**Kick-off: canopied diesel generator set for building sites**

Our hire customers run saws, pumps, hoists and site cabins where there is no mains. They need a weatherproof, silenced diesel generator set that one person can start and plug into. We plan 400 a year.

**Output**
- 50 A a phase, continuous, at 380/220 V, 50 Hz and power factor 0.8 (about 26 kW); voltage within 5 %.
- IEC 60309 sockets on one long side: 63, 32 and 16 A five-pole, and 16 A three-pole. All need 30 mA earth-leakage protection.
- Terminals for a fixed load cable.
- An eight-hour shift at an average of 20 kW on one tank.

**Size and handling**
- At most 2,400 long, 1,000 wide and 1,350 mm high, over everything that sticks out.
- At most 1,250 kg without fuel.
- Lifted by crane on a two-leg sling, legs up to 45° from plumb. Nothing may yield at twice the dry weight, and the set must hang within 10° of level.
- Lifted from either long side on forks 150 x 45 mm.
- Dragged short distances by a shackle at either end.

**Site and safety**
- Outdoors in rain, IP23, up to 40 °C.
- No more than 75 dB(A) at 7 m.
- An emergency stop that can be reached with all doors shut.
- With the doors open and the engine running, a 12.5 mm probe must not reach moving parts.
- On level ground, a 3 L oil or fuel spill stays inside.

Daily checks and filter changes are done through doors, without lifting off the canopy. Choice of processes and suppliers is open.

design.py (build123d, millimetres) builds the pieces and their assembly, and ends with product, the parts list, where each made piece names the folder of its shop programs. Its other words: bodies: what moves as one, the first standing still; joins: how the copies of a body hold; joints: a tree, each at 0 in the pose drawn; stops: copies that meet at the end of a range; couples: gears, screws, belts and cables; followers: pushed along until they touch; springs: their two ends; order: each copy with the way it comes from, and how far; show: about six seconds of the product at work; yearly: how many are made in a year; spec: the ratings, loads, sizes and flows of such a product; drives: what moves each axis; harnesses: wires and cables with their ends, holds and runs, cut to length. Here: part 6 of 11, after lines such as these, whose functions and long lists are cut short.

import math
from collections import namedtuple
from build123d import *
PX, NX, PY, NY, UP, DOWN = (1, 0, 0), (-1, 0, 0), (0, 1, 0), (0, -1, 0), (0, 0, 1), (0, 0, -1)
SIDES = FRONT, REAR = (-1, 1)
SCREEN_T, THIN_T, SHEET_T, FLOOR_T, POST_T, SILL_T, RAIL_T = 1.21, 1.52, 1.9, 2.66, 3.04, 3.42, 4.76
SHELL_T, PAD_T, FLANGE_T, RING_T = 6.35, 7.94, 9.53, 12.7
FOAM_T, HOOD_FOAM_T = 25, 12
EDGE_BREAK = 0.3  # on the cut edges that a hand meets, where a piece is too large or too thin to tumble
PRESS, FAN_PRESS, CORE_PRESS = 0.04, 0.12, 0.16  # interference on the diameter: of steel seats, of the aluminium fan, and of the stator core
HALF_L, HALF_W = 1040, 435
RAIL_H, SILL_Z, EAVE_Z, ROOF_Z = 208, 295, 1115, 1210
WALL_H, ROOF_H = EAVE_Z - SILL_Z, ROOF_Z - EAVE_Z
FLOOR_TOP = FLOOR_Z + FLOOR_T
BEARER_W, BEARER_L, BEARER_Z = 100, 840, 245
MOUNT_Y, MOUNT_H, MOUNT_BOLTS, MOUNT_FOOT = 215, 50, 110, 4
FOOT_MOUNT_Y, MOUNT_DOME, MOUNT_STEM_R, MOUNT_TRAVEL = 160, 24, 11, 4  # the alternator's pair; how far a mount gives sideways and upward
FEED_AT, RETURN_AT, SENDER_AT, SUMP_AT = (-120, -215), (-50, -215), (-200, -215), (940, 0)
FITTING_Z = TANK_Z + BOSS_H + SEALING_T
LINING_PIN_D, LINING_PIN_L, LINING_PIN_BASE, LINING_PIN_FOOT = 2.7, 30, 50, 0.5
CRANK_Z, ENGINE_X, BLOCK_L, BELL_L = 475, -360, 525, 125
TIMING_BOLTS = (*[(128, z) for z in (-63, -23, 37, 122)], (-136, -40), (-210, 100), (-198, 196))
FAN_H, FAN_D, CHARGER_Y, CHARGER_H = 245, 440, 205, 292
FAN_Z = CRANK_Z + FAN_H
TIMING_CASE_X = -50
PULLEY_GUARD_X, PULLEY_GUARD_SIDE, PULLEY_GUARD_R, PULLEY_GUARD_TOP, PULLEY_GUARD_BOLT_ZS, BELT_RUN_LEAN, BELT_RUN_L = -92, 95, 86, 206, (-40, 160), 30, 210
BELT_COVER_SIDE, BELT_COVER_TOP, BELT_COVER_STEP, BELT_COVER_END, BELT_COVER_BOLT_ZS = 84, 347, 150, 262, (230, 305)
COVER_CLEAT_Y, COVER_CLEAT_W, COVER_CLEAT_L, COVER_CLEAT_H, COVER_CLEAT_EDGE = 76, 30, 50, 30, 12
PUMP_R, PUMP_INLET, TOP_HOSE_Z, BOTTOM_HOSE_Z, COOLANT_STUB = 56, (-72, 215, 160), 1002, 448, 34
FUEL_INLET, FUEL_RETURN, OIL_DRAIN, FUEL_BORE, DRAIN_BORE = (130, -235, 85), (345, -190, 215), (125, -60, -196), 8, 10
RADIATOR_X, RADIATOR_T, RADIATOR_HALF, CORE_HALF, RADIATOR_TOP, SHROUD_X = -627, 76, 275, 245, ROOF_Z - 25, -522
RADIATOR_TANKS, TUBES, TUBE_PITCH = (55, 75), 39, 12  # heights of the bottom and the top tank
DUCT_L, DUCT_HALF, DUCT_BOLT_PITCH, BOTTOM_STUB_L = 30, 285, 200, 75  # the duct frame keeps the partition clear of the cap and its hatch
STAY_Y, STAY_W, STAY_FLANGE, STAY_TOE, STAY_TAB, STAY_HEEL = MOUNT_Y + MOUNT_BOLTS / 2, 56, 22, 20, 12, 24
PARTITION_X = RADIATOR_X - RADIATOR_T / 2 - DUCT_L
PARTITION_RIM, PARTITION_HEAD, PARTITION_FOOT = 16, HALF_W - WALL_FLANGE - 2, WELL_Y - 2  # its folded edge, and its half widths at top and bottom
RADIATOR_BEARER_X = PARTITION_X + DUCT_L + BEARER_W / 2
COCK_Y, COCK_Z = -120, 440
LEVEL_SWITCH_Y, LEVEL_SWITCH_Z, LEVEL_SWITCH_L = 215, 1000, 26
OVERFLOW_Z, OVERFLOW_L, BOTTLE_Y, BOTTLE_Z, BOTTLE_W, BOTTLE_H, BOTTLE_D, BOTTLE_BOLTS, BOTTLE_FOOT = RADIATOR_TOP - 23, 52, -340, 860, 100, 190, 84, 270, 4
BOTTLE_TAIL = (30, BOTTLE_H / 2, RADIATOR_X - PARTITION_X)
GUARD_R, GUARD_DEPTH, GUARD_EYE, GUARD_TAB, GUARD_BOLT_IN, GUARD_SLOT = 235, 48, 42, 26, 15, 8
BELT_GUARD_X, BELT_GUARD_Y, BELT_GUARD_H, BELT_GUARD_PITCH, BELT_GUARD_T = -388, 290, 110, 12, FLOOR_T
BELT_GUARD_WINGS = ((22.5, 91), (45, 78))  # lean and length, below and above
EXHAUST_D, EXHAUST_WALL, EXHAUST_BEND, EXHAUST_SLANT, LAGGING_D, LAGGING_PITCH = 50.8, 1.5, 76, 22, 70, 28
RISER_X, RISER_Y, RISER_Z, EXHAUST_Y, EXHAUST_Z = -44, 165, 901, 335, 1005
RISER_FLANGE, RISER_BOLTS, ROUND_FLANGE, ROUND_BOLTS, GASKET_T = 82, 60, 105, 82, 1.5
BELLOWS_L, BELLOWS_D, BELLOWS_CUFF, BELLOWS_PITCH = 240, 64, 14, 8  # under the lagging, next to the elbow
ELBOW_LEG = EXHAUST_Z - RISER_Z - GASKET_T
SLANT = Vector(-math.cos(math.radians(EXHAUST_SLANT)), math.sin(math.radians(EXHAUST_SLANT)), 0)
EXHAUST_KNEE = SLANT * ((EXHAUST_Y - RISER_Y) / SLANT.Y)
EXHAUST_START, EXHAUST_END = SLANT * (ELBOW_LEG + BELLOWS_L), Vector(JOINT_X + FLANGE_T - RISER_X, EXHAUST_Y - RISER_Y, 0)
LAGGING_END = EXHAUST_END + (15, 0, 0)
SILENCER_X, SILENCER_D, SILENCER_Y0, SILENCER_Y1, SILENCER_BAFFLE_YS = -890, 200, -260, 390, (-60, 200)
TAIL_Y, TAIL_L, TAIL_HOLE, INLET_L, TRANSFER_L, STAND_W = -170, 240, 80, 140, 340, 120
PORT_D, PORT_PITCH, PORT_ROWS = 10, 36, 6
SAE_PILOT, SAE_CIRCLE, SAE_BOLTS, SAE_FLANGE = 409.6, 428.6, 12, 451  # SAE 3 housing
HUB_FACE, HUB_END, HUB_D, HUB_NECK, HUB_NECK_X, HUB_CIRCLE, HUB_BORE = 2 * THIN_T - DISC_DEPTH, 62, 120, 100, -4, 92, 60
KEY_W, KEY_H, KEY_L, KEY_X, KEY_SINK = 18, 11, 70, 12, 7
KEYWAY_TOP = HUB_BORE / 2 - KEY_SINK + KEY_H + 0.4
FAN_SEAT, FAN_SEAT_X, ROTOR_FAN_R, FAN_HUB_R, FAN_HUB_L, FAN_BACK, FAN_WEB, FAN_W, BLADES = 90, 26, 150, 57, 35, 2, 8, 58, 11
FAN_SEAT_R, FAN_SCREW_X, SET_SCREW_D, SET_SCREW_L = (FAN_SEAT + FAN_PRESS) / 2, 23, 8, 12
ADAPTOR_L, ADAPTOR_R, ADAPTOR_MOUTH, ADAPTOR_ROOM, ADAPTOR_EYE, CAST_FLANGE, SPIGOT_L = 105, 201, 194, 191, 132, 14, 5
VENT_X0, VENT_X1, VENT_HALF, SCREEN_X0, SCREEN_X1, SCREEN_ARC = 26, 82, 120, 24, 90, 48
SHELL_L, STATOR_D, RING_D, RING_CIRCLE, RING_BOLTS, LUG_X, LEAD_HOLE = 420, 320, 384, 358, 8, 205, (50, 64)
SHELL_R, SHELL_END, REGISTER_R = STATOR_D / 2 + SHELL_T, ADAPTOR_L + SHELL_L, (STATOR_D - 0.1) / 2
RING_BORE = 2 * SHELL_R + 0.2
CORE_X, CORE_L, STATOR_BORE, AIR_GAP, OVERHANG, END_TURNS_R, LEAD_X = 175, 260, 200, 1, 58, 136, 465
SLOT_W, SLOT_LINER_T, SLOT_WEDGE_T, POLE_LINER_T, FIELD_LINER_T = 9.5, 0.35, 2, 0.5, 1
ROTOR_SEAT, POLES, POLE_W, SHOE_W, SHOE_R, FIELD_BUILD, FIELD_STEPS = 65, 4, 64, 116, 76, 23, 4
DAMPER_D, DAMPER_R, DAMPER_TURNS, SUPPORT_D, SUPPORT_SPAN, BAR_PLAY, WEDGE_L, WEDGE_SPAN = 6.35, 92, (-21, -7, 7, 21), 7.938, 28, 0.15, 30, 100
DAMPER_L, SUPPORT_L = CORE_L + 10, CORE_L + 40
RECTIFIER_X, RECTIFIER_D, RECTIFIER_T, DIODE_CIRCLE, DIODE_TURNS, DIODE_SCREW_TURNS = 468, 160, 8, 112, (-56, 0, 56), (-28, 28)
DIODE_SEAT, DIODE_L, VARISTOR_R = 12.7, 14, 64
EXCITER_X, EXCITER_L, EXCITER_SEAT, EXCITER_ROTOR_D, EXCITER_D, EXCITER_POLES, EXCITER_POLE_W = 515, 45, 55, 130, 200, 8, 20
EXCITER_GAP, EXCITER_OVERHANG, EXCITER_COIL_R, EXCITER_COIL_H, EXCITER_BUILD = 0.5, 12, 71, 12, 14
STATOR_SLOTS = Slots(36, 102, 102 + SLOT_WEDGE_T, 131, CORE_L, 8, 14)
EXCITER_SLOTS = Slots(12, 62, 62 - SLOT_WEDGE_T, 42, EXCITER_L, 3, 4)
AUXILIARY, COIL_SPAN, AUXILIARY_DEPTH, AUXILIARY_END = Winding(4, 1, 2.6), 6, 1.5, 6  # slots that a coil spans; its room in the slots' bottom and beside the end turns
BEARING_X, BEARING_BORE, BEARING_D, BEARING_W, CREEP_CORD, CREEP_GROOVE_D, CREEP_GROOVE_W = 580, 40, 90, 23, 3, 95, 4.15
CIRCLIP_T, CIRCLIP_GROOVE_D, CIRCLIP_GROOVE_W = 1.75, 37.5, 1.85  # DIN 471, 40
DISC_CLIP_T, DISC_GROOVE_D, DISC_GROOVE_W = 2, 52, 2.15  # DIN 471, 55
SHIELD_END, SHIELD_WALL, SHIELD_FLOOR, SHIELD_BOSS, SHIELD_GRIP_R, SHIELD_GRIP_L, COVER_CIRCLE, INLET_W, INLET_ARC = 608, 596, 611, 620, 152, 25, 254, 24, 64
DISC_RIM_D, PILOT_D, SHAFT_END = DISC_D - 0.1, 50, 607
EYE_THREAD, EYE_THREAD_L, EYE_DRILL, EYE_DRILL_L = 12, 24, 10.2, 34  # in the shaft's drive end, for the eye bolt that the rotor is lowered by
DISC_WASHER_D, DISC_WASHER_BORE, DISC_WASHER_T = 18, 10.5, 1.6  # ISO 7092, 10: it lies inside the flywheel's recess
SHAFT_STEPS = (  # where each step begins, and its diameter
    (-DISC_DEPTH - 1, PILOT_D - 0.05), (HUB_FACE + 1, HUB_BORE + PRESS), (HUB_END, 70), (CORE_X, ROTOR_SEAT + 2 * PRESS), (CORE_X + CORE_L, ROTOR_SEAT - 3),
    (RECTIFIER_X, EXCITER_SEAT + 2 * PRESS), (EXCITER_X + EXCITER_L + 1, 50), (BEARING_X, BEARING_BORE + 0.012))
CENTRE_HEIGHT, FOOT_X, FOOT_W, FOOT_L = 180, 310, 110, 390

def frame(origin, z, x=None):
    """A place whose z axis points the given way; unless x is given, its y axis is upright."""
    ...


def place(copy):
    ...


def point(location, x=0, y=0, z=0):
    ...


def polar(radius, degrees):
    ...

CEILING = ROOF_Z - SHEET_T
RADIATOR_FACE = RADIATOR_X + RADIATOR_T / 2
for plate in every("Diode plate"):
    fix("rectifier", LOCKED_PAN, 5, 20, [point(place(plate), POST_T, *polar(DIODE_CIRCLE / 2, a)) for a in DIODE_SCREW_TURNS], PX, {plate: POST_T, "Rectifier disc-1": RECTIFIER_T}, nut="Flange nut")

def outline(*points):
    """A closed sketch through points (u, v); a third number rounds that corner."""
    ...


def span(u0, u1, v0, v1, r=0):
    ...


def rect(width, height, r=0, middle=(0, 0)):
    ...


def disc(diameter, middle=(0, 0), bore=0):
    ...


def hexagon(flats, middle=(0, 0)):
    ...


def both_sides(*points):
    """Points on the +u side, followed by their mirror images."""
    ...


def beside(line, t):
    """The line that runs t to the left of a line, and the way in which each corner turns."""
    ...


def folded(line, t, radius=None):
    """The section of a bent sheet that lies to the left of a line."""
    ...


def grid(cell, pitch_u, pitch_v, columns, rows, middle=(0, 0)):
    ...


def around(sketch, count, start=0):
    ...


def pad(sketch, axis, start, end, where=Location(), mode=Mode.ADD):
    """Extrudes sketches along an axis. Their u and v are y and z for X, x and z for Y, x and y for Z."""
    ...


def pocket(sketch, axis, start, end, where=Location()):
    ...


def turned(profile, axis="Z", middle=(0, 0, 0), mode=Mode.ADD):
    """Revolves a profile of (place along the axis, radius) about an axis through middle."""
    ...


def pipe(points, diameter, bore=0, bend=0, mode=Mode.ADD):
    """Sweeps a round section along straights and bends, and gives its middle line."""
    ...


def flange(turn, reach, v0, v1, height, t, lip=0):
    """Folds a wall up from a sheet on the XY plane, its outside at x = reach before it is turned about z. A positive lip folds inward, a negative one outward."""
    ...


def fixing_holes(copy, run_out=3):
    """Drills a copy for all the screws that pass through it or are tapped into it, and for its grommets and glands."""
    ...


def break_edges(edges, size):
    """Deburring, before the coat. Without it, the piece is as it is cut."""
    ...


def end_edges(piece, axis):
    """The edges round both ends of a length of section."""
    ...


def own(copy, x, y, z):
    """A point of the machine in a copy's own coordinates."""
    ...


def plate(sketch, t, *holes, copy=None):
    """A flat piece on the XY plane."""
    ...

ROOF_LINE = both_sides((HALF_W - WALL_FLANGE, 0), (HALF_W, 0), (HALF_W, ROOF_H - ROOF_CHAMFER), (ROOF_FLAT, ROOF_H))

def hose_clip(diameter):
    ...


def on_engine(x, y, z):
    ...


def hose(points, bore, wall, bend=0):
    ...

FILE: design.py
def make_bottom_hose():
    x, y, z = PUMP_INLET
    return hose([(x, y, z - 32), (x, y, BOTTOM_HOSE_Z - CRANK_Z), on_engine(RADIATOR_FACE + BOTTOM_STUB_L - 35, y, BOTTOM_HOSE_Z)], COOLANT_STUB, 4, 50)


def make_coolant_hose_clip():
    return hose_clip(COOLANT_STUB + 8)


def fuel_hose(tank_port, union):
    x, y, z = on_engine(*tank_port, FITTING_Z)
    return hose([(x, y, z + 10), (x, y, z + 90), (*union[:2], union[2] - 70), (*union[:2], union[2] + 22)], FUEL_BORE, 3, 80)


def make_fuel_feed_hose():
    return fuel_hose(FEED_AT, FUEL_INLET)


def make_fuel_return_hose():
    return fuel_hose(RETURN_AT, FUEL_RETURN)


def band_clip(diameter):
    with BuildPart() as clip:
        pad(disc(diameter + 1.6, bore=diameter), "Z", -6, 6)
        pad([Rot(0, 0, s * 25) * span(diameter / 2 + 0.4, diameter / 2 + 8, -0.4, 0.4) for s in SIDES], "Z", -4, 4)  # ears for the pliers
    return clip.part


def make_fuel_hose_clip():
    return band_clip(FUEL_BORE + 6)


def make_drain_hose_clip():
    return band_clip(DRAIN_BORE + 7)


def make_oil_drain_hose():
    x, y, z = on_engine(*point(place("Drain fitting-2"), z=10))
    return hose([(OIL_DRAIN[0] - 4, *OIL_DRAIN[1:]), (x, *OIL_DRAIN[1:]), (x, OIL_DRAIN[1], z), (x, y, z)], DRAIN_BORE, 3.5, 70)


def make_coolant_drain_hose():
    x, y, z = own("Coolant drain hose-1", *point(place("Drain fitting-1"), z=10))
    return hose([(4, 0, 0), (90, 0, 0), (x + 15, -30, z), (x, -150, z), (x, y, z)], DRAIN_BORE, 3.5, 50)


def make_overflow_hose():
    x, y, z = own("Overflow hose-1", *point(place("Expansion bottle-1"), *BOTTLE_TAIL))
    return hose([(0, 22 - OVERFLOW_L, 0), (x, y, 0), (x, y, z + 4)], DRAIN_BORE, 3.5, 40)


def make_expansion_bottle():
    """Takes what the radiator's cap lets out, and gives it back on cooling; z points away from the partition"""
    (x, top, z), wall = BOTTLE_TAIL, 2
    with BuildPart() as bottle:
        pad(rect(BOTTLE_W, BOTTLE_H, 14), "Z", 0, BOTTLE_D)
        pocket(rect(BOTTLE_W - 2 * wall, BOTTLE_H - 2 * wall, 14 - wall), "Z", wall, BOTTLE_D - wall)
        for inset in (wall, 0):
            fillet(bottle.edges().filter_by_position(Axis.Z, BOTTLE_D - inset - 0.1, BOTTLE_D - inset + 0.1), 12 - inset)
        pad(rect(26, BOTTLE_BOLTS + 24, 6, (-20, 0)), "Z", 0, BOTTLE_FOOT)
        turned([(top - 1, 0), (top - 1, 16), (top + 8, 16), (top + 8, 20), (top + 24, 20, 3), (top + 24, 0)], "Y", (-14, 0, BOTTLE_D - 32))  # neck and cap
        pad(disc(DRAIN_BORE, (x, z)), "Y", top - 1, top + 26)
        pocket(disc(DRAIN_BORE - 3, (x, z)), "Y", top - 2 * wall, top + 26)
        fixing_holes("Expansion bottle-1")
    return bottle.part


# ================================================================ radiator and guards
def make_radiator():
    """Core, tanks, side frames, legs, duct frame and fan shroud; the filler neck rises to the hatch. The origin is on the fan's axis."""
    half, shroud, sole, leg = RADIATOR_T / 2, SHROUD_X - RADIATOR_X, BEARER_Z - FAN_Z, RADIATOR_BEARER_X - RADIATOR_X
    crown = CORE_HALF + RADIATOR_TANKS[1]
    stubs = (COOLANT_STUB, (0, TOP_HOSE_Z - FAN_Z)), (COOLANT_STUB, (PUMP_INLET[1], BOTTOM_HOSE_Z - FAN_Z)), (DRAIN_BORE, (COCK_Y, COCK_Z - FAN_Z))
    with BuildPart() as radiator:
        pad(span(-half, half, -CORE_HALF - RADIATOR_TANKS[0], crown, 14), "Y", -RADIATOR_HALF, RADIATOR_HALF)
        pad(rect(2 * DUCT_HALF, 2 * CORE_HALF + 20, 12), "X", -half - DUCT_L, -half)
        pocket(rect(2 * CORE_HALF, 2 * CORE_HALF), "X", -half - DUCT_L, 6 - half)
        pocket(grid(rect(7, 2 * CORE_HALF - 16), TUBE_PITCH, 0, TUBES + 1, 1), "X", -half, half)  # air ways between the tubes
        pocket([span(3 - half, half - 3, s * (CORE_HALF + 3), s * (CORE_HALF + tank - 3), 11) for s, tank in zip(SIDES, RADIATOR_TANKS)], "Y", -CORE_HALF, CORE_HALF)
        pocket(grid(rect(RADIATOR_T - 20, 3), 0, TUBE_PITCH, 1, TUBES, (3, 0)), "Z", -CORE_HALF - 20, CORE_HALF + 20)
        pad(rect(2 * RADIATOR_HALF, 2 * CORE_HALF, 6), "X", half, shroud)
        pocket(rect(2 * RADIATOR_HALF - 4, 2 * CORE_HALF - 4, 4), "X", half, shroud - 8)
        pocket(disc(FAN_D + 16), "X", half, shroud)
        pad(span(RADIATOR_HALF - 5, BELT_GUARD_Y + 30, CHARGER_H - FAN_H - 55, CHARGER_H - FAN_H + 55, 4), "X", shroud - 8, shroud)  # ear for the belt guard
        pad([rect(44, 40, 4, (leg, s * MOUNT_Y)) for s in SIDES], "Z", sole, -CORE_HALF - 45)
        pad([rect(70, MOUNT_BOLTS + 36, 5, (leg, s * MOUNT_Y)) for s in SIDES], "Z", sole, sole + MOUNT_FOOT)
        for (d, spot), length in zip(stubs, (40, BOTTOM_STUB_L, 26)):
            pad(disc(d, spot), "X", half, half + length)
            pocket(disc(d - 3, spot), "X", 0, half + length)
        pad(disc(44), "Z", crown, RADIATOR_TOP - FAN_Z)
        pocket(disc(36), "Z", crown - 3, RADIATOR_TOP - FAN_Z)
        pad(disc(DRAIN_BORE, (0, OVERFLOW_Z - FAN_Z)), "Y", -OVERFLOW_L, -20)
        pocket(disc(DRAIN_BORE - 3, (0, OVERFLOW_Z - FAN_Z)), "Y", -OVERFLOW_L, 0)
        pad(disc(20, (LEVEL_SWITCH_Y, LEVEL_SWITCH_Z - FAN_Z)), "X", half - 15, half)  # boss of the level switch
        pocket(disc(12, (LEVEL_SWITCH_Y, LEVEL_SWITCH_Z - FAN_Z)), "X", half - 15, half)
        fixing_holes("Radiator-1")
    return radiator.part


def make_radiator_cap():
    with BuildPart() as cap:
        turned([(-10, 22), (-10, 27), (7, 27, 4), (7, 0), (0, 0), (0, 22)])
        pad(rect(18, 76, 8), "Z", 1, 4)
    return cap.part


def make_coolant_switch():
    """Stops the engine when the top tank runs dry"""
    with BuildPart() as switch:
        pad(hexagon(19), "Z", 0, 10)
        pad(disc(16), "Z", 10, LEVEL_SWITCH_L)
        shank(12, 12)
        pad(disc(5), "Z", -26, -12)
    return switch.part


def make_fan_guard():
    """Half of an eight-sided basket; z points to the shroud."""
    flat = GUARD_R - 2 * THIN_T
    side = flat * math.tan(math.pi / 8)
    with BuildPart() as guard:
        pad(outline((1, -flat), (side, -flat), (flat, -side), (flat, side), (side, flat), (1, flat)), "Z", 0, THIN_T)
        for turn, v0, v1 in ((-90, 1, side), (-45, -side, side), (0, -side, side), (45, -side, side), (90, -side, -1)):
            flange(turn, GUARD_R, v0 + 2 * (turn > -90), v1 - 2 * (turn < 90), GUARD_DEPTH, THIN_T, -GUARD_TAB * (turn % 90 > 0))
            pocket(grid(rect(GUARD_SLOT, GUARD_DEPTH - 22), 14, 0, int((v1 - v0) / 14) - 1, 1, ((v0 + v1) / 2, GUARD_DEPTH / 2)), "X", flat, GUARD_R, Rot(0, 0, turn))
        slots = [Rot(0, 0, (k + 0.5) * 176 / count - 88) * span(r0, r1, -GUARD_SLOT / 2, GUARD_SLOT / 2) for r0, r1, count in ((54, 98, 12), (105, 152, 24), (159, 218, 36)) for k in range(count)]
        pocket([disc(2 * GUARD_EYE), *slots], "Z", 0, THIN_T)
        fixing_holes("Fan guard-1")
    return guard.part


def make_belt_guard():
    """A slotted hood over the charger's pulley, on a tab from the fan shroud."""
    length, start, half = BELT_GUARD_X - SHROUD_X, GUARD_DEPTH + 4, BELT_GUARD_H / 2
    (drop, lower), (rise, upper) = [polar(wing, lean) for lean, wing in BELT_GUARD_WINGS]
    with BuildPart() as guard:
        pad(folded([(-lower, -half - drop), (0, -half), (0, half), (-upper, half + rise)], BELT_GUARD_T), "X", start, length)
        pad(folded([(0, GUARD_TAB + 2), (0, -BELT_GUARD_T), (start, -BELT_GUARD_T)], BELT_GUARD_T), "Z", 4 - half, half - 4)
        pocket(grid(rect(GUARD_SLOT, 28), BELT_GUARD_PITCH, 33, 10, 2, (length / 2 + 2, 0)), "Y", -BELT_GUARD_T, 0)
        for s, (lean, wing) in zip(SIDES, BELT_GUARD_WINGS):
            pocket(grid(rect(GUARD_SLOT, 22), BELT_GUARD_PITCH, 27, 6, 2, ((start + length) / 2, s * (wing / 2 + 2))), "Y", -BELT_GUARD_T, 0, Pos(0, 0, s * half) * Rot(s * lean, 0, 0))
        fixing_holes("Belt guard-1")
    return guard.part


def make_pulley_guard():
    """Covers the crank's pulley and both runs of the belt that leave it. The origin is on the crank's axis, and z points to the timing case"""
    t, depth, top = BELT_GUARD_T, TIMING_CASE_X - PULLEY_GUARD_X, PULLEY_GUARD_TOP
    side, flat, lean = PULLEY_GUARD_SIDE - 2 * t, PULLEY_GUARD_R - 2 * t, Rot(0, 0, -BELT_RUN_LEAN)
    knee, tip = flat * math.tan(math.radians(45 - BELT_RUN_LEAN / 2)), point(lean, flat, BELT_RUN_L)
    bolt_head = point(lean.inverse(), *TIMING_BOLTS[2]).Y
    with BuildPart() as guard:
        pad(outline((-side, -flat), (knee, -flat), (tip.X, tip.Y), (tip.X, top, 10), (-side, top)), "Z", 0, t)
        flange(180, PULLEY_GUARD_SIDE, -top, flat, depth, t, -GUARD_TAB)
        flange(270, PULLEY_GUARD_R, -side, knee - 1, depth, t)
        flange(-BELT_RUN_LEAN, PULLEY_GUARD_R, 1 - knee, BELT_RUN_L, depth - 2, t)
        pocket(rect(28, 24, 4, (bolt_head, depth)), "X", flat, PULLEY_GUARD_R, lean)
        for row, columns in enumerate((8, 10, 12, 14)):
            pocket(grid(rect(GUARD_SLOT, 46), 16, 0, columns, 1, (8 * columns - 78, 58 * row - 30)), "Z", 0, t)
        fixing_holes("Pulley guard-1")
    return guard.part


def make_belt_cover():
    """Goes on from the pulley guard, round the fan's pulley and over the belt's top run to the charger. Its tab lies on the block"""
    t, depth, foot, eye = BELT_GUARD_T, -PULLEY_GUARD_X, PULLEY_GUARD_TOP + 2, FAN_H + GUARD_EYE
    side, top = BELT_COVER_SIDE - 2 * t, BELT_COVER_TOP - 2 * t
    with BuildPart() as cover:
        pad(outline((-side, foot), (-GUARD_EYE, foot, 4), (-GUARD_EYE, eye, GUARD_EYE), (BELT_COVER_END, eye, 10), (BELT_COVER_END, top), (-side, top)), "Z", 0, t)
        flange(180, BELT_COVER_SIDE, -top, -foot, depth, t, -GUARD_TAB)
        flange(90, BELT_COVER_TOP, -BELT_COVER_END, side, depth - 8, t)
        pocket(span(BELT_COVER_STEP, 2 * BELT_COVER_END, depth + TIMING_CASE_X - 1, 2 * depth, 8), "Y", top, BELT_COVER_TOP)  # room for the charger
        pocket(grid(rect(GUARD_SLOT, 46), 16, 0, 7, 1, ((foot + top) / 2, depth / 2)), "X", -BELT_COVER_SIDE, -side)
        fixing_holes("Belt cover-1")
    return cover.part


def make_cover_cleat():
    """Hangs the belt cover's top from the cylinder head"""
    with BuildPart() as cleat:
        pad(folded([(-COVER_CLEAT_L, 0), (0, 0), (0, COVER_CLEAT_H)], POST_T), "Y", -COVER_CLEAT_W / 2, COVER_CLEAT_W / 2)
        fixing_holes("Cover cleat-1")
    return cleat.part


def make_partition():
    """Keeps the radiator's hot air from coming back; its edges are folded toward the silencer"""
    wall, bend = HALF_W - SHEET_T - LINING_PIN_FOOT - FOAM_T, 2 * SHEET_T
    bottom, sill, eave, top = [z - FAN_Z for z in (FLOOR_TOP + 1, SILL_Z + 4, EAVE_Z - 4, CEILING - FOAM_T)]
    edge = [(PARTITION_FOOT, bottom + bend), (PARTITION_FOOT, sill, 2), (wall - bend, sill), (wall - bend, eave), (PARTITION_HEAD, eave, 2), (PARTITION_HEAD, top - bend)]
    with BuildPart() as partition:
        pad(outline(*both_sides(*edge)), "Z", 0, SHEET_T)
        for fold in ((0, wall, sill, eave), (90, top, -PARTITION_HEAD, PARTITION_HEAD), (180, wall, -eave, -sill), (270, -bottom, -PARTITION_FOOT, PARTITION_FOOT)):
            flange(*fold, PARTITION_RIM, SHEET_T)
        pocket([rect(2 * CORE_HALF, 2 * CORE_HALF, 5), disc(ROUND_FLANGE + 10, (-EXHAUST_Y, EXHAUST_Z - FAN_Z))], "Z", 0, SHEET_T)
        fixing_holes("Partition-1")
    return partition.part


def make_radiator_stay():
    """A channel with a tab at each end. It braces the head of the radiator and the partition against the silencer's bearer"""
    reach, bolt = PARTITION_X - SHEET_T - SILENCER_X, FAN_Z + DUCT_BOLT_PITCH - BEARER_Z - RAIL_T
    rise = Vector(reach - STAY_HEEL, 0, bolt - STAY_HEEL)
    slope, tab = Pos(STAY_HEEL, 0, 0) * Rot(0, -rise.get_angle(Vector(PX)), 0), STAY_W / 2 - 2 * SILL_T
    with BuildPart() as stay:
        pad(folded([(-STAY_TOE, 0), (STAY_HEEL, 0), (reach, rise.Z), (reach, bolt + STAY_TAB)], SILL_T), "Y", -tab, tab)
        pad(folded(both_sides((-STAY_W / 2, STAY_FLANGE), (-STAY_W / 2, 0)), SILL_T), "X", STAY_HEEL, rise.length - STAY_HEEL, slope)
        fixing_holes("Radiator stay-1")
    return stay.part


def make_roof_seal():
    """With the plugs in the eaves and the sills it closes the gaps round the partition"""
    return plate(rect(PARTITION_RIM, 2 * PARTITION_HEAD), FOAM_T)


def make_eave_plug():
    _, eave, knee, ridge, *_ = beside(ROOF_LINE, SHEET_T)[0]
    return plate(outline((PARTITION_HEAD, SHEET_T), *[(*corner, 2 * SHEET_T) for corner in (eave, knee, ridge)], (PARTITION_HEAD, ROOF_H - SHEET_T)), FOAM_T)


def make_sill_plug():
    wall, floor = HALF_W - SILL_T, RAIL_H - SILL_Z
    return plate(outline((PARTITION_FOOT, floor), (wall, floor), (wall, -SILL_T, 2 * SILL_T), (PARTITION_FOOT, -SILL_T)), FOAM_T)


# ================================================================ exhaust
EXHAUST_BORE, SILENCER_BORE = EXHAUST_D - 2 * EXHAUST_WALL, SILENCER_D - 2 * THIN_T


def make_riser_gasket():
    return plate(rect(RISER_FLANGE, RISER_FLANGE, 10), GASKET_T, disc(EXHAUST_BORE), copy="Riser gasket-1")


def make_riser_flange():
    return plate(rect(RISER_FLANGE, RISER_FLANGE, 10), FLANGE_T, disc(EXHAUST_D + 0.2), copy="Riser flange-1")


def make_exhaust_elbow():
    return hose([(0, 0, -ELBOW_LEG), (0, 0, 0), SLANT * ELBOW_LEG], EXHAUST_BORE, EXHAUST_WALL, EXHAUST_BEND)


def make_exhaust_pipe():
    return hose([EXHAUST_START, EXHAUST_KNEE, EXHAUST_END], EXHAUST_BORE, EXHAUST_WALL, 2 * EXHAUST_BEND)


def make_exhaust_lagging():
    """A tape that is wound on from the riser, loosely over the bellows; the edge of each turn stands proud."""
    lean = math.degrees(math.atan(LAGGING_PITCH / (math.pi * LAGGING_D)))
    with BuildPart() as wrap:
        for points, bend, bare in (([(0, 0, 22 - ELBOW_LEG), (0, 0, 0), SLANT * ELBOW_LEG], EXHAUST_BEND, 8), ([SLANT * ELBOW_LEG, EXHAUST_KNEE, LAGGING_END], 2 * EXHAUST_BEND, 28)):
            line = pipe(points, LAGGING_D, EXHAUST_D, bend)
            for along in range(20, int(line.length) - bare, LAGGING_PITCH):
                share = along / line.length
                pad(disc(LAGGING_D + 3, bore=LAGGING_D - 3), "Z", -1.5, 1.5, frame(line @ share, line % share, Vector(UP).cross(SLANT if bend == EXHAUST_BEND else line % share)) * Rot(lean, 0, 0))
        pocket(disc(BELLOWS_D), "Z", BELLOWS_CUFF - 2, BELLOWS_L - BELLOWS_CUFF + 2, frame(SLANT * ELBOW_LEG, SLANT))
    return wrap.part


def make_lagging_clip():
    return hose_clip(LAGGING_D)


def make_exhaust_bellows():
    """Its 27 folds take the engine's roll: 5.5 sideways is a stroke of 0.17 on each. They are drawn solid"""
    root, crest, half = EXHAUST_D / 2, BELLOWS_D / 2, BELLOWS_PITCH / 2
    folds = [corner for z in range(BELLOWS_CUFF, BELLOWS_L - BELLOWS_CUFF, BELLOWS_PITCH) for corner in ((z, root), (z, crest, 1.8), (z + half, crest, 1.8), (z + half, root))]
    with BuildPart() as bellows:
        turned([(0, EXHAUST_BORE / 2), (0, root), *folds, (BELLOWS_L, root), (BELLOWS_L, EXHAUST_BORE / 2)])
    return bellows.part


def make_bellows_flange():
    return plate(disc(ROUND_FLANGE, bore=EXHAUST_BORE), FLANGE_T, copy="Bellows flange-1")


def make_silencer_gasket():
    return plate(disc(ROUND_FLANGE, bore=EXHAUST_BORE), GASKET_T, copy="Silencer gasket-1")


def make_silencer_flange():
    return plate(disc(ROUND_FLANGE, bore=EXHAUST_D + 0.2), FLANGE_T, copy="Silencer flange-1")


def make_silencer_inlet():
    return plate(disc(EXHAUST_D, bore=EXHAUST_BORE), INLET_L)


def make_silencer_shell():
    with BuildPart() as shell:
        pad(disc(SILENCER_D, bore=SILENCER_BORE), "Y", SILENCER_Y0, SILENCER_Y1)
        pocket(disc(EXHAUST_D + 0.2, (EXHAUST_Y, 0)), "X", 0, SILENCER_D)
        pocket(disc(EXHAUST_D + 0.2, (0, TAIL_Y)), "Z", 0, SILENCER_D)
        pocket(disc(5, (0, TAIL_Y)), "Z", -SILENCER_D, 0)  # drain for rain and condensate
    return shell.part


def make_silencer_end():
    return plate(disc(SILENCER_BORE - 0.2), SHEET_T)


def make_silencer_baffle():
    return plate(disc(SILENCER_BORE - 0.2, bore=EXHAUST_D + 0.2), SHEET_T)


def make_transfer_tube():
    """Joins the end chambers; its holes open into the middle one."""
    with BuildPart() as tube:
        pad(disc(EXHAUST_D, bore=EXHAUST_BORE), "Z", -TRANSFER_L / 2, TRANSFER_L / 2)
        for axis in "XY":
            pocket(grid(disc(PORT_D), 0, PORT_PITCH, 1, PORT_ROWS), axis, -EXHAUST_D, EXHAUST_D)
    return tube.part


def make_tail_pipe():
    with BuildPart() as tail:
        pad(disc(EXHAUST_D, bore=EXHAUST_BORE), "Z", -TAIL_L, 0)
        break_edges(end_edges(tail, Axis.Z), EDGE_BREAK)
    return tail.part


def make_silencer_stand():
    axis = EXHAUST_Z - BEARER_Z - RAIL_T
    top = axis - math.sqrt((SILENCER_D / 2) ** 2 - (STAND_W / 2 - 3 * POST_T) ** 2)
    with BuildPart() as leg:
        pad(folded(both_sides((-STAND_W / 2, 20), (-STAND_W / 2, -15)), POST_T), "Z", 0, top)
        pocket(disc(SILENCER_D, (0, axis)), "Y", -15, 0)
    return leg.part


def make_stand_foot():
    return plate(rect(STAND_W + 16, MOUNT_BOLTS + 36, 5), RAIL_T, copy="Stand foot-1")


# ================================================================ alternator: x along the shaft
def sector(radius, width, arc, r=0):
    """A strip of a ring, astride the u axis."""
    with BuildSketch(mode=Mode.PRIVATE) as strip:
        add(disc(2 * radius + width, bore=2 * radius - width))
        add(outline((0, 0), polar(2 * radius, -arc / 2), polar(2 * radius, arc / 2)), mode=Mode.INTERSECT)
        if r:
            fillet(strip.vertices(), r)
    return strip.face()


SAE_SPIGOT_R, ADAPTOR_BACK = (SAE_PILOT - 0.1) / 2, ADAPTOR_L - CAST_FLANGE

ADAPTOR_OUTSIDE = [(-SPIGOT_L, SAE_SPIGOT_R - 1), (1 - SPIGOT_L, SAE_SPIGOT_R), (0, SAE_SPIGOT_R), (0, SAE_FLANGE / 2), (CAST_FLANGE, SAE_FLANGE / 2), (CAST_FLANGE, ADAPTOR_R + 1),
                   (CAST_FLANGE + 1, ADAPTOR_R), (ADAPTOR_L - 2, ADAPTOR_R), (ADAPTOR_L, ADAPTOR_R - 2), (ADAPTOR_L, REGISTER_R), (ADAPTOR_L + SPIGOT_L - 1, REGISTER_R),
                   (ADAPTOR_L + SPIGOT_L, REGISTER_R - 1)]


def air_outlet():
    return span(VENT_X0, VENT_X1, -VENT_HALF, VENT_HALF, 10)


def make_adaptor():
    """SAE 3 spigot and flange, fan chamber with an outlet at each side, and a register for the stator shell."""
    with BuildPart() as adaptor:
        turned([*ADAPTOR_OUTSIDE, (ADAPTOR_L + SPIGOT_L, ADAPTOR_EYE), (ADAPTOR_BACK, ADAPTOR_EYE), (ADAPTOR_BACK, ADAPTOR_ROOM), (ADAPTOR_L / 2, ADAPTOR_ROOM), (-SPIGOT_L, ADAPTOR_MOUTH)], "X")
        pocket(air_outlet(), "Y", -SAE_FLANGE, SAE_FLANGE)
        fixing_holes("Adaptor-1")
    return adaptor.part


def make_vent_screen():
    with BuildPart() as screen:
        revolve(Rot(-SCREEN_ARC, 0, 0) * span(SCREEN_X0, SCREEN_X1, ADAPTOR_R, ADAPTOR_R + SCREEN_T), Axis.X, 2 * SCREEN_ARC)
        slot = Pos(VENT_X0 + 4, ADAPTOR_R - 2, -GUARD_SLOT / 2) * Solid.make_box(VENT_X1 - VENT_X0 - 6, 5, GUARD_SLOT)
        add([Rot(3.4 * k, 0, 0) * slot for k in range(-10, 11)], mode=Mode.SUBTRACT)
        fixing_holes("Vent screen-1")
    return screen.part


SHELL_BORE = [(0, STATOR_D / 2 + 0.5), (1.5, STATOR_D / 2), (SHELL_L - 1.5, STATOR_D / 2), (SHELL_L, STATOR_D / 2 + 0.5)]


def make_stator_shell():
    """Rolled, welded and bored with a lead-in for the core; the leads rise through it into the terminal box."""
    length, width = LEAD_HOLE
    arc = math.degrees(width / SHELL_R)
    with BuildPart() as shell:
        turned([*SHELL_BORE, (SHELL_L, SHELL_R), (0, SHELL_R)], "X")
        revolve(Rot(90 - arc / 2, 0, 0) * rect(length, 4 * SHELL_T, middle=(LEAD_X - ADAPTOR_L, SHELL_R)), Axis.X, arc, mode=Mode.SUBTRACT)
    return shell.part


def make_lifting_lug():
    with BuildPart() as lug:
        pad(outline(*both_sides((40, SHELL_R), (24, SHELL_R + 58, 24))), "Y", -FLANGE_T / 2, FLANGE_T / 2)
        pocket(disc(28, (0, SHELL_R + 30)), "Y", -FLANGE_T, FLANGE_T)
    return lug.part


def make_shell_ring():
    with BuildPart() as ring:
        pad(disc(RING_D, bore=RING_BORE), "X", 0, RING_T)
        fixing_holes("Shell ring-1")
    return ring.part


def make_foot_plate():
    with BuildPart() as foot:
        pad(rect(FOOT_W, FOOT_L, 10), "Z", -CENTRE_HEIGHT, PAD_T - CENTRE_HEIGHT)
        fixing_holes("Foot plate-1")
    return foot.part


def make_foot_gusset():
    sole = PAD_T - CENTRE_HEIGHT
    with BuildPart() as gusset:
        pad(outline((40, sole), (FOOT_MOUNT_Y + 10, sole), (FOOT_MOUNT_Y + 10, sole + 15), (150, -45), (40, -45)), "X", -PAD_T / 2, PAD_T / 2)
        pocket(disc(2 * SHELL_R), "X", -PAD_T, PAD_T)
    return gusset.part


def slot(slots, start, inset=0):
    """From a radius to the round bottom of a slot."""
    half, bottom = SLOT_W / 2 - inset, slots.bottom - math.copysign(inset, slots.bottom - start)
    return outline((start, -half), (bottom, -half, half), (bottom, half, half), (start, half))


def slot_liner(slots):
    with BuildPart() as liner:
        pad(slot(slots, slots.top), "X", -slots.cuff, slots.length + slots.cuff)
        pocket(slot(slots, slots.top, SLOT_LINER_T), "X", -slots.cuff, slots.length + slots.cuff)
    return liner.part


def wedge_section(slots):
    half = SLOT_W / 2 - 0.05
    return [(slots.tips, -half), (slots.top, -half), (slots.top, half), (slots.tips, half)]


def slot_wedge(slots):
    """Driven in under the teeth's tips, it shuts the slot over the winding."""
    with BuildPart() as wedge:
        pad(outline(*wedge_section(slots)), "X", -slots.cuff, slots.length + slots.cuff)
    return wedge.part


def conductors(slots):
    pad(around(slot(slots, slots.top, SLOT_LINER_T), slots.count), "X", -slots.straight, slots.length + slots.straight)


def make_slot_liner():
    return slot_liner(STATOR_SLOTS)


def make_slot_wedge():
    return slot_wedge(STATOR_SLOTS)


def make_stator_core():
    with BuildPart() as core:
        pad(disc(STATOR_D + CORE_PRESS, bore=STATOR_BORE), "X", 0, CORE_L)
        pocket(around(slot(STATOR_SLOTS, STATOR_SLOTS.tips), STATOR_SLOTS.count), "X", 0, CORE_L)
        pocket(around(rect(6, 3, middle=(STATOR_BORE / 2, 0)), STATOR_SLOTS.count), "X", 0, CORE_L)  # slot mouths
        pocket(around(rect(14, 50, middle=(STATOR_D / 2, 0)), 12), "X", 0, CORE_L)  # air ways under the shell
    return core.part


def make_auxiliary_winding():
    """Feeds the regulator with 61 V: a coil of four turns to each pole, in series, laid in an aramid wrap under the coils of phase L1."""
    slots = STATOR_SLOTS
    eye, straight = slots.bottom - SLOT_LINER_T - AUXILIARY_DEPTH, slots.straight
    with BuildPart() as winding:
        for side in (0, COIL_SPAN):
            pad(around(slot(slots, slots.top, SLOT_LINER_T), POLES, side * 360 / slots.count), "X", -straight, CORE_L + straight)
        pocket(disc(2 * eye), "X", -straight, CORE_L + straight)
        for start in (-straight, CORE_L + straight - AUXILIARY_END):
            pad(disc(2 * slots.bottom, bore=2 * eye), "X", start, start + AUXILIARY_END)
    return winding.part


def make_stator_winding():
    """Three phases in star, four poles, ten conductors of 11 mm2 in a slot. Two layers; each coil spans slots 1 to 7, a pitch of 2/3 that cancels the third harmonic."""
    eye, straight = STATOR_SLOTS.top + 0.5, STATOR_SLOTS.straight
    with BuildPart() as winding:
        conductors(STATOR_SLOTS)
        for near, far in ((-straight, -OVERHANG), (CORE_L + straight, CORE_L + OVERHANG)):
            turned([(near, eye), (near, END_TURNS_R, 4), (far, END_TURNS_R, 12), (far, eye + 2, 12)], "X")
        add(make_auxiliary_winding(), mode=Mode.SUBTRACT)
    return winding.part


def shaft_profile():
    """The steps from end to end, each with a lead-in on the side that its part comes from."""
    (start, first), (_, last) = SHAFT_STEPS[0], SHAFT_STEPS[-1]
    profile = [(start, first / 2 - 0.5), (start + 0.5, first / 2)]
    for (_, before), (x, after) in zip(SHAFT_STEPS, SHAFT_STEPS[1:]):
        lead = min(1, abs(after - before) / 4)
        profile += [(x, before / 2), (x, after / 2 - lead), (x + lead, after / 2)] if after > before else [(x - lead, before / 2), (x, before / 2 - lead), (x, after / 2)]
    return profile + [(SHAFT_END - 0.5, last / 2), (SHAFT_END, last / 2 - 0.5)]


def make_rotor_shaft():
    start, crest, core = SHAFT_STEPS[0][0], EYE_THREAD / 2, EYE_DRILL / 2
    with BuildPart() as shaft:
        turned([(start, 0), *shaft_profile(), (SHAFT_END, 0)], "X")
        turned([(0, 0), (0, crest), (EYE_THREAD_L, crest), (EYE_THREAD_L, core), (EYE_DRILL_L - 0.6 * core, core), (EYE_DRILL_L, 0)], "X", (start, 0, 0), Mode.SUBTRACT)
        for x, root, width in ((BEARING_X + BEARING_W, CIRCLIP_GROOVE_D, CIRCLIP_GROOVE_W), (RECTIFIER_X + RECTIFIER_T, DISC_GROOVE_D, DISC_GROOVE_W)):
            pocket(disc(ROTOR_SEAT, bore=root), "X", x, x + width)
        pocket(rect(KEY_L, KEY_W, KEY_W / 2, (KEY_X, 0)), "Z", HUB_BORE / 2 - KEY_SINK, HUB_BORE)
    return shaft.part


def make_hub_key():
    with BuildPart() as key:
        pad(rect(KEY_L, KEY_W, KEY_W / 2), "Z", 0, KEY_H)
        chamfer(key.edges().group_by(Axis.Z)[0] + key.edges().group_by(Axis.Z)[-1], 0.5)
    return key.part


HUB_OUTSIDE = [(HUB_END, FAN_SEAT_R - 1), (HUB_END - 1, FAN_SEAT_R), (FAN_SEAT_X, FAN_SEAT_R), (FAN_SEAT_X, HUB_NECK / 2), (HUB_NECK_X, HUB_NECK / 2), (HUB_NECK_X, HUB_D / 2 - 1),
               (HUB_NECK_X - 1, HUB_D / 2), (HUB_FACE + 1, HUB_D / 2), (HUB_FACE, HUB_D / 2 - 1)]
HUB_INSIDE = [(HUB_FACE, HUB_BORE / 2), (HUB_END - 1, HUB_BORE / 2), (HUB_END, HUB_BORE / 2 + 1)]


def make_drive_hub():
    with BuildPart() as hub:
        turned(HUB_OUTSIDE + HUB_INSIDE, "X")
        pocket(span(-KEY_W / 2, KEY_W / 2, 0, KEYWAY_TOP), "X", HUB_FACE, HUB_END)
        fixing_holes("Drive hub-1", run_out=4)
    return hub.part


def make_drive_disc():
    """SAE 11.5; two of them flex between flywheel and hub."""
    with BuildPart() as flex:
        pad(disc(DISC_RIM_D, bore=PILOT_D), "X", 0, THIN_T)
        fixing_holes("Drive disc-1")
    return flex.part


def make_disc_washer():
    return plate(disc(DISC_WASHER_D, bore=DISC_WASHER_BORE), DISC_WASHER_T)


def make_clamp_ring():
    with BuildPart() as ring:
        pad(disc(120, bore=PILOT_D + 0.5), "X", 0, SHELL_T)
        fixing_holes("Clamp ring-1")
    return ring.part


def fan_casting():
    """A sand casting: hub, back plate and radial blades, all with draft."""
    with BuildPart() as fan:
        turned([(0, FAN_SEAT / 2), (0, FAN_HUB_R - 2), (FAN_BACK, FAN_HUB_R), (FAN_BACK, ROTOR_FAN_R), (FAN_WEB, ROTOR_FAN_R), (FAN_WEB, FAN_HUB_R, 5),
                (FAN_HUB_L, FAN_HUB_R - 1, 2), (FAN_HUB_L, FAN_SEAT / 2)], "X")
        extrude([Plane.YZ.offset(FAN_WEB).location * root for root in around(span(85, ROTOR_FAN_R - 4, -2.7, 2.7, 2.2), BLADES)], FAN_W - FAN_WEB, dir=PX, taper=1.2)
        web = max((face for face in fan.faces().filter_by(Plane.YZ) if abs(face.center().X - FAN_WEB) < 0.01), key=lambda face: face.area)
        fillet([edge for root in web.inner_wires() if len(root.edges()) > 2 for edge in root.edges()], 2)
    return fan.part


def make_rotor_fan():
    """Heat takes half of its press fit away, so a set screw also holds it."""
    with BuildPart() as fan:
        add(fan_casting())
        pocket(disc(SET_SCREW_D, (FAN_SCREW_X, 0)), "Y", -FAN_HUB_R, 0)
    return fan.part


def make_fan_set_screw():
    with BuildPart() as screw:
        shank(SET_SCREW_D, SET_SCREW_L)
        pocket(hexagon(4), "Z", -4.7, 0)
    return screw.part


def damper_holes():
    return [disc(DAMPER_D + BAR_PLAY, polar(DAMPER_R, 90 + a)) for a in DAMPER_TURNS]


def make_rotor_core():
    with BuildPart() as core:
        pad(around(span(0, SHOE_R, -POLE_W / 2, POLE_W / 2), POLES) + around(span(SHOE_R, STATOR_BORE, -SHOE_W / 2, SHOE_W / 2), POLES), "X", 0, CORE_L)
        pad(disc(STATOR_BORE - 2 * AIR_GAP, bore=ROTOR_SEAT), "X", 0, CORE_L, mode=Mode.INTERSECT)
        holes = damper_holes() + [disc(SUPPORT_D + BAR_PLAY, (s * SUPPORT_SPAN / 2, SHOE_R + SUPPORT_D / 2)) for s in SIDES]
        pocket([copy for hole in holes for copy in around(hole, POLES)], "X", 0, CORE_L)
    return core.part


def rod(diameter, length):
    with BuildPart() as bar:
        pad(disc(diameter), "X", -length / 2, length / 2)
    return bar.part


def make_damper_bar():
    """Lies in a pole's shoe; with the segments it damps the rotor's swing under a sudden load."""
    return rod(DAMPER_D, DAMPER_L)


def make_damper_segment():
    with BuildPart() as segment:
        pad(Rot(0, 0, 90) * sector(DAMPER_R, 12.6, 52, 2), "X", 0, POST_T)
        pocket(damper_holes(), "X", 0, POST_T)
    return segment.part


def make_coil_support():
    """Stands out of the shoe, and keeps the coil's ends from flying outward."""
    return rod(SUPPORT_D, SUPPORT_L)


COIL_SIDE, COIL_TOP = POLE_W / 2 + FIELD_BUILD, SHOE_R - POLE_LINER_T
WEDGE_SECTION = [(COIL_SIDE + 2, COIL_SIDE), (SHOE_R, COIL_SIDE), (SHOE_R, SHOE_W / 2), (SHOE_W / 2, SHOE_R), (COIL_SIDE, SHOE_R), (COIL_SIDE, COIL_SIDE + 2)]


def make_coil_wedge():
    """Pushed in between two coils, under the tips of their shoes; it is short, so that the air reaches their sides."""
    with BuildPart() as wedge:
        pad(outline(*WEDGE_SECTION), "X", -WEDGE_L / 2, WEDGE_L / 2)
    return wedge.part


def coil_plan(length, width, build):
    return rect(length + 2 * build, width + 2 * build, build)


def pole_liner(length, width, foot, top, t=POLE_LINER_T):
    """Wrapped round a pole, under its coil."""
    with BuildPart() as liner:
        pad(coil_plan(length, width, t), "Z", foot, top)
        pocket(rect(length, width), "Z", foot, top)
    return liner.part


def make_pole_liner():
    return pole_liner(CORE_L, POLE_W, POLE_W / 2 + 4, COIL_TOP, FIELD_LINER_T)


def make_pole_washer():
    """One from each end lies between the coil and the shoe."""
    with BuildPart() as washer:
        pad(coil_plan(CORE_L, POLE_W, FIELD_BUILD), "Z", COIL_TOP, SHOE_R)
        pocket(rect(CORE_L, POLE_W), "Z", COIL_TOP, SHOE_R)
        split(bisect_by=Plane.YZ)
    return washer.part


def make_field_coil():
    """Wound on the pole in steps, under its shoe: 2440 ampere turns at full load, at 5.6 A/mm2."""
    with BuildPart() as coil:
        for build in [FIELD_BUILD * (k + 1) / FIELD_STEPS for k in range(FIELD_STEPS)]:
            pad(coil_plan(CORE_L, POLE_W, build), "Z", POLE_W / 2 + build + 1, COIL_TOP)
        pocket(coil_plan(CORE_L, POLE_W, FIELD_LINER_T), "Z", 0, SHOE_R)
    return coil.part


def make_rectifier_disc():
    with BuildPart() as carrier:
        pad(disc(RECTIFIER_D, bore=EXCITER_SEAT), "X", 0, RECTIFIER_T)
        fixing_holes("Rectifier disc-1")
    return carrier.part


def make_diode_plate():
    """Heat sink and pole of the turning bridge: one is plus, the other minus."""
    with BuildPart() as sink:
        pad(disc(RECTIFIER_D - 4, bore=76), "X", 0, POST_T)
        pad(span(8, RECTIFIER_D, -RECTIFIER_D, RECTIFIER_D), "X", 0, POST_T, mode=Mode.INTERSECT)
        pocket([disc(DIODE_SEAT, polar(DIODE_CIRCLE / 2, a)) for a in DIODE_TURNS], "X", 0, POST_T)
        fixing_holes("Diode plate-1")
    return sink.part


def make_diode():
    knurl = DIODE_SEAT / 2 + 0.045
    with BuildPart() as diode:
        turned([(0, 0), (0, knurl), (7, knurl), (7, 0.7), (DIODE_L, 0.7), (DIODE_L, 0)], "X")
    return diode.part


def make_varistor():
    with BuildPart() as varistor:
        pad(rect(12, 22, 2, (0, VARISTOR_R)), "X", 0, 18)
    return varistor.part


def make_exciter_slot_liner():
    return slot_liner(EXCITER_SLOTS)


def make_exciter_slot_wedge():
    return slot_wedge(EXCITER_SLOTS)


def make_exciter_rotor_core():
    with BuildPart() as core:
        pad(disc(EXCITER_ROTOR_D, bore=EXCITER_SEAT), "X", 0, EXCITER_L)
        pocket(around(slot(EXCITER_SLOTS, EXCITER_SLOTS.tips), EXCITER_SLOTS.count), "X", 0, EXCITER_L)
        pocket(around(rect(8, 3, middle=(EXCITER_ROTOR_D / 2, 0)), EXCITER_SLOTS.count), "X", 0, EXCITER_L)
    return core.part


def make_exciter_rotor_winding():
    """Three phases in star at 100 Hz, a coil round each tooth: 75 V behind the diodes at full load."""
    eye, rim, straight = EXCITER_SLOTS.bottom - 2, EXCITER_SLOTS.top - 0.5, EXCITER_SLOTS.straight
    with BuildPart() as winding:
        conductors(EXCITER_SLOTS)
        for near, far in ((-straight, -EXCITER_OVERHANG), (EXCITER_L + straight, EXCITER_L + EXCITER_OVERHANG)):
            turned([(near, eye), (near, rim), (far, rim, 3), (far, eye, 5)], "X")
    return winding.part


def make_exciter_stator_core():
    yoke = EXCITER_D / 2 - 12
    with BuildPart() as core:
        pad(disc(EXCITER_D + 2 * PRESS, bore=2 * yoke), "X", 0, EXCITER_L)
        pad(around(span(EXCITER_COIL_R, yoke + 2, -EXCITER_POLE_W / 2, EXCITER_POLE_W / 2), EXCITER_POLES), "X", 0, EXCITER_L)
        pad(around(span(EXCITER_COIL_R - 12, EXCITER_COIL_R, -18, 18), EXCITER_POLES), "X", 0, EXCITER_L)
        pocket(disc(EXCITER_ROTOR_D + 2 * EXCITER_GAP), "X", 0, EXCITER_L)
    return core.part


def make_exciter_pole_liner():
    return pole_liner(EXCITER_L, EXCITER_POLE_W, EXCITER_COIL_R, EXCITER_COIL_R + EXCITER_COIL_H + 2)


def make_exciter_field_coil():
    """600 ampere turns at full load; the eight in series have 12 ohm when hot."""
    foot = EXCITER_COIL_R + POLE_LINER_T
    with BuildPart() as coil:
        pad(coil_plan(EXCITER_L, EXCITER_POLE_W, EXCITER_BUILD), "Z", foot, foot + EXCITER_COIL_H)
        pocket(coil_plan(EXCITER_L, EXCITER_POLE_W, POLE_LINER_T), "Z", 0, EXCITER_D)
    return coil.part


def make_bearing_inner_ring():
    with BuildPart() as ring:
        pad(disc(56, bore=BEARING_BORE), "Z", 0, BEARING_W)
    return ring.part


def make_bearing_outer_ring():
    with BuildPart() as ring:
        pad(disc(BEARING_D, bore=56.6), "Z", 0, BEARING_W)
        chamfer(ring.edges().filter_by(GeomType.CIRCLE).group_by(SortBy.RADIUS)[-1], 0.3)
    return ring.part


def make_bearing_o_ring():
    """Keeps the outer ring from creeping, and lets it float with the crankshaft."""
    with BuildPart() as ring:
        Torus((CREEP_GROOVE_D - CREEP_CORD) / 2, CREEP_CORD / 2)
    return ring.part


def circlip(groove, t, outside):
    ears = groove / 2 + 2.85
    with BuildPart() as clip:
        pad([disc(outside, (0, -1)), rect(13, 7, 2, (0, ears - 0.6))], "Z", 0, t)
        pocket([disc(groove), span(-0.8, 0.8, 0, groove), *[disc(2.5, (s * 3.6, ears)) for s in SIDES]], "Z", 0, t)
    return clip.part


def make_circlip():
    return circlip(CIRCLIP_GROOVE_D, CIRCLIP_T, 44.5)


def make_rectifier_circlip():
    """Keeps the laminate disc against its shoulder when it is hot."""
    return circlip(DISC_GROOVE_D, DISC_CLIP_T, 60.8)


SHIELD_RIM = [(SHELL_END - SPIGOT_L, REGISTER_R - 1), (SHELL_END - SPIGOT_L + 1, REGISTER_R), (SHELL_END, REGISTER_R), (SHELL_END, RING_D / 2), (SHELL_END + CAST_FLANGE, RING_D / 2)]
SHIELD_BODY = [(SHELL_END + CAST_FLANGE, 161), (SHELL_END + CAST_FLANGE + 6, 157), (SHIELD_END - SHIELD_GRIP_L, 155.5)]
SHIELD_CROWN = [(SHIELD_END, 62), (SHIELD_END + 3, 60), (SHIELD_BOSS, 56, 3), (SHIELD_BOSS, 0)]
BEARING_SEAT = [(SHIELD_FLOOR - 2, BEARING_D / 2 - 4), (SHIELD_FLOOR - 2, BEARING_D / 2), (BEARING_X - 3, BEARING_D / 2), (BEARING_X - 4, BEARING_D / 2 + 1)]
SHIELD_WELL = [(BEARING_X - 4, 56, 2), (SHIELD_WALL, 57, 4), (SHIELD_WALL, EXCITER_D / 2 - 6, 4)]
EXCITER_BORE = [(EXCITER_X + EXCITER_L, EXCITER_D / 2 - 4), (EXCITER_X + EXCITER_L, EXCITER_D / 2), (EXCITER_X + 1, EXCITER_D / 2), (EXCITER_X, EXCITER_D / 2 + 1)]
SHIELD_MOAT = [(EXCITER_X, EXCITER_D / 2 + 6), (SHIELD_WALL, EXCITER_D / 2 + 9, 5), (SHIELD_WALL, 144, 4), (SHELL_END - SPIGOT_L, 147)]


def air_inlets():
    return around(sector(COVER_CIRCLE / 2, INLET_W, INLET_ARC, 8), 4)


def make_end_shield():
    """Carries the bearing and the exciter's field; air enters between its four spokes."""
    groove = BEARING_X + (BEARING_W - CREEP_GROOVE_W) / 2
    with BuildPart() as shield:
        turned([*SHIELD_RIM, *SHIELD_BODY, (SHIELD_END - SHIELD_GRIP_L, SHIELD_GRIP_R), (SHIELD_END, SHIELD_GRIP_R), *SHIELD_CROWN, (SHIELD_FLOOR, 0),
                (SHIELD_FLOOR, BEARING_D / 2 - 6), *BEARING_SEAT, *SHIELD_WELL, *EXCITER_BORE, *SHIELD_MOAT], "X")
        pocket(disc(CREEP_GROOVE_D), "X", groove, groove + CREEP_GROOVE_W)
        pocket(air_inlets(), "X", SHIELD_WALL, SHIELD_END)
        fixing_holes("End shield-1", run_out=6)
    return shield.part


def make_end_cover():
    with BuildPart() as cover:
        pad(disc(296, bore=124), "X", 0, SCREEN_T)
        pocket([Rot(0, 0, a + b) * rect(30, GUARD_SLOT, 0, (COVER_CIRCLE / 2, 0)) for a in range(0, 360, 90) for b in range(-33, 34, 6)], "X", 0, SCREEN_T)
        fixing_holes("End cover-1")
    return cover.part
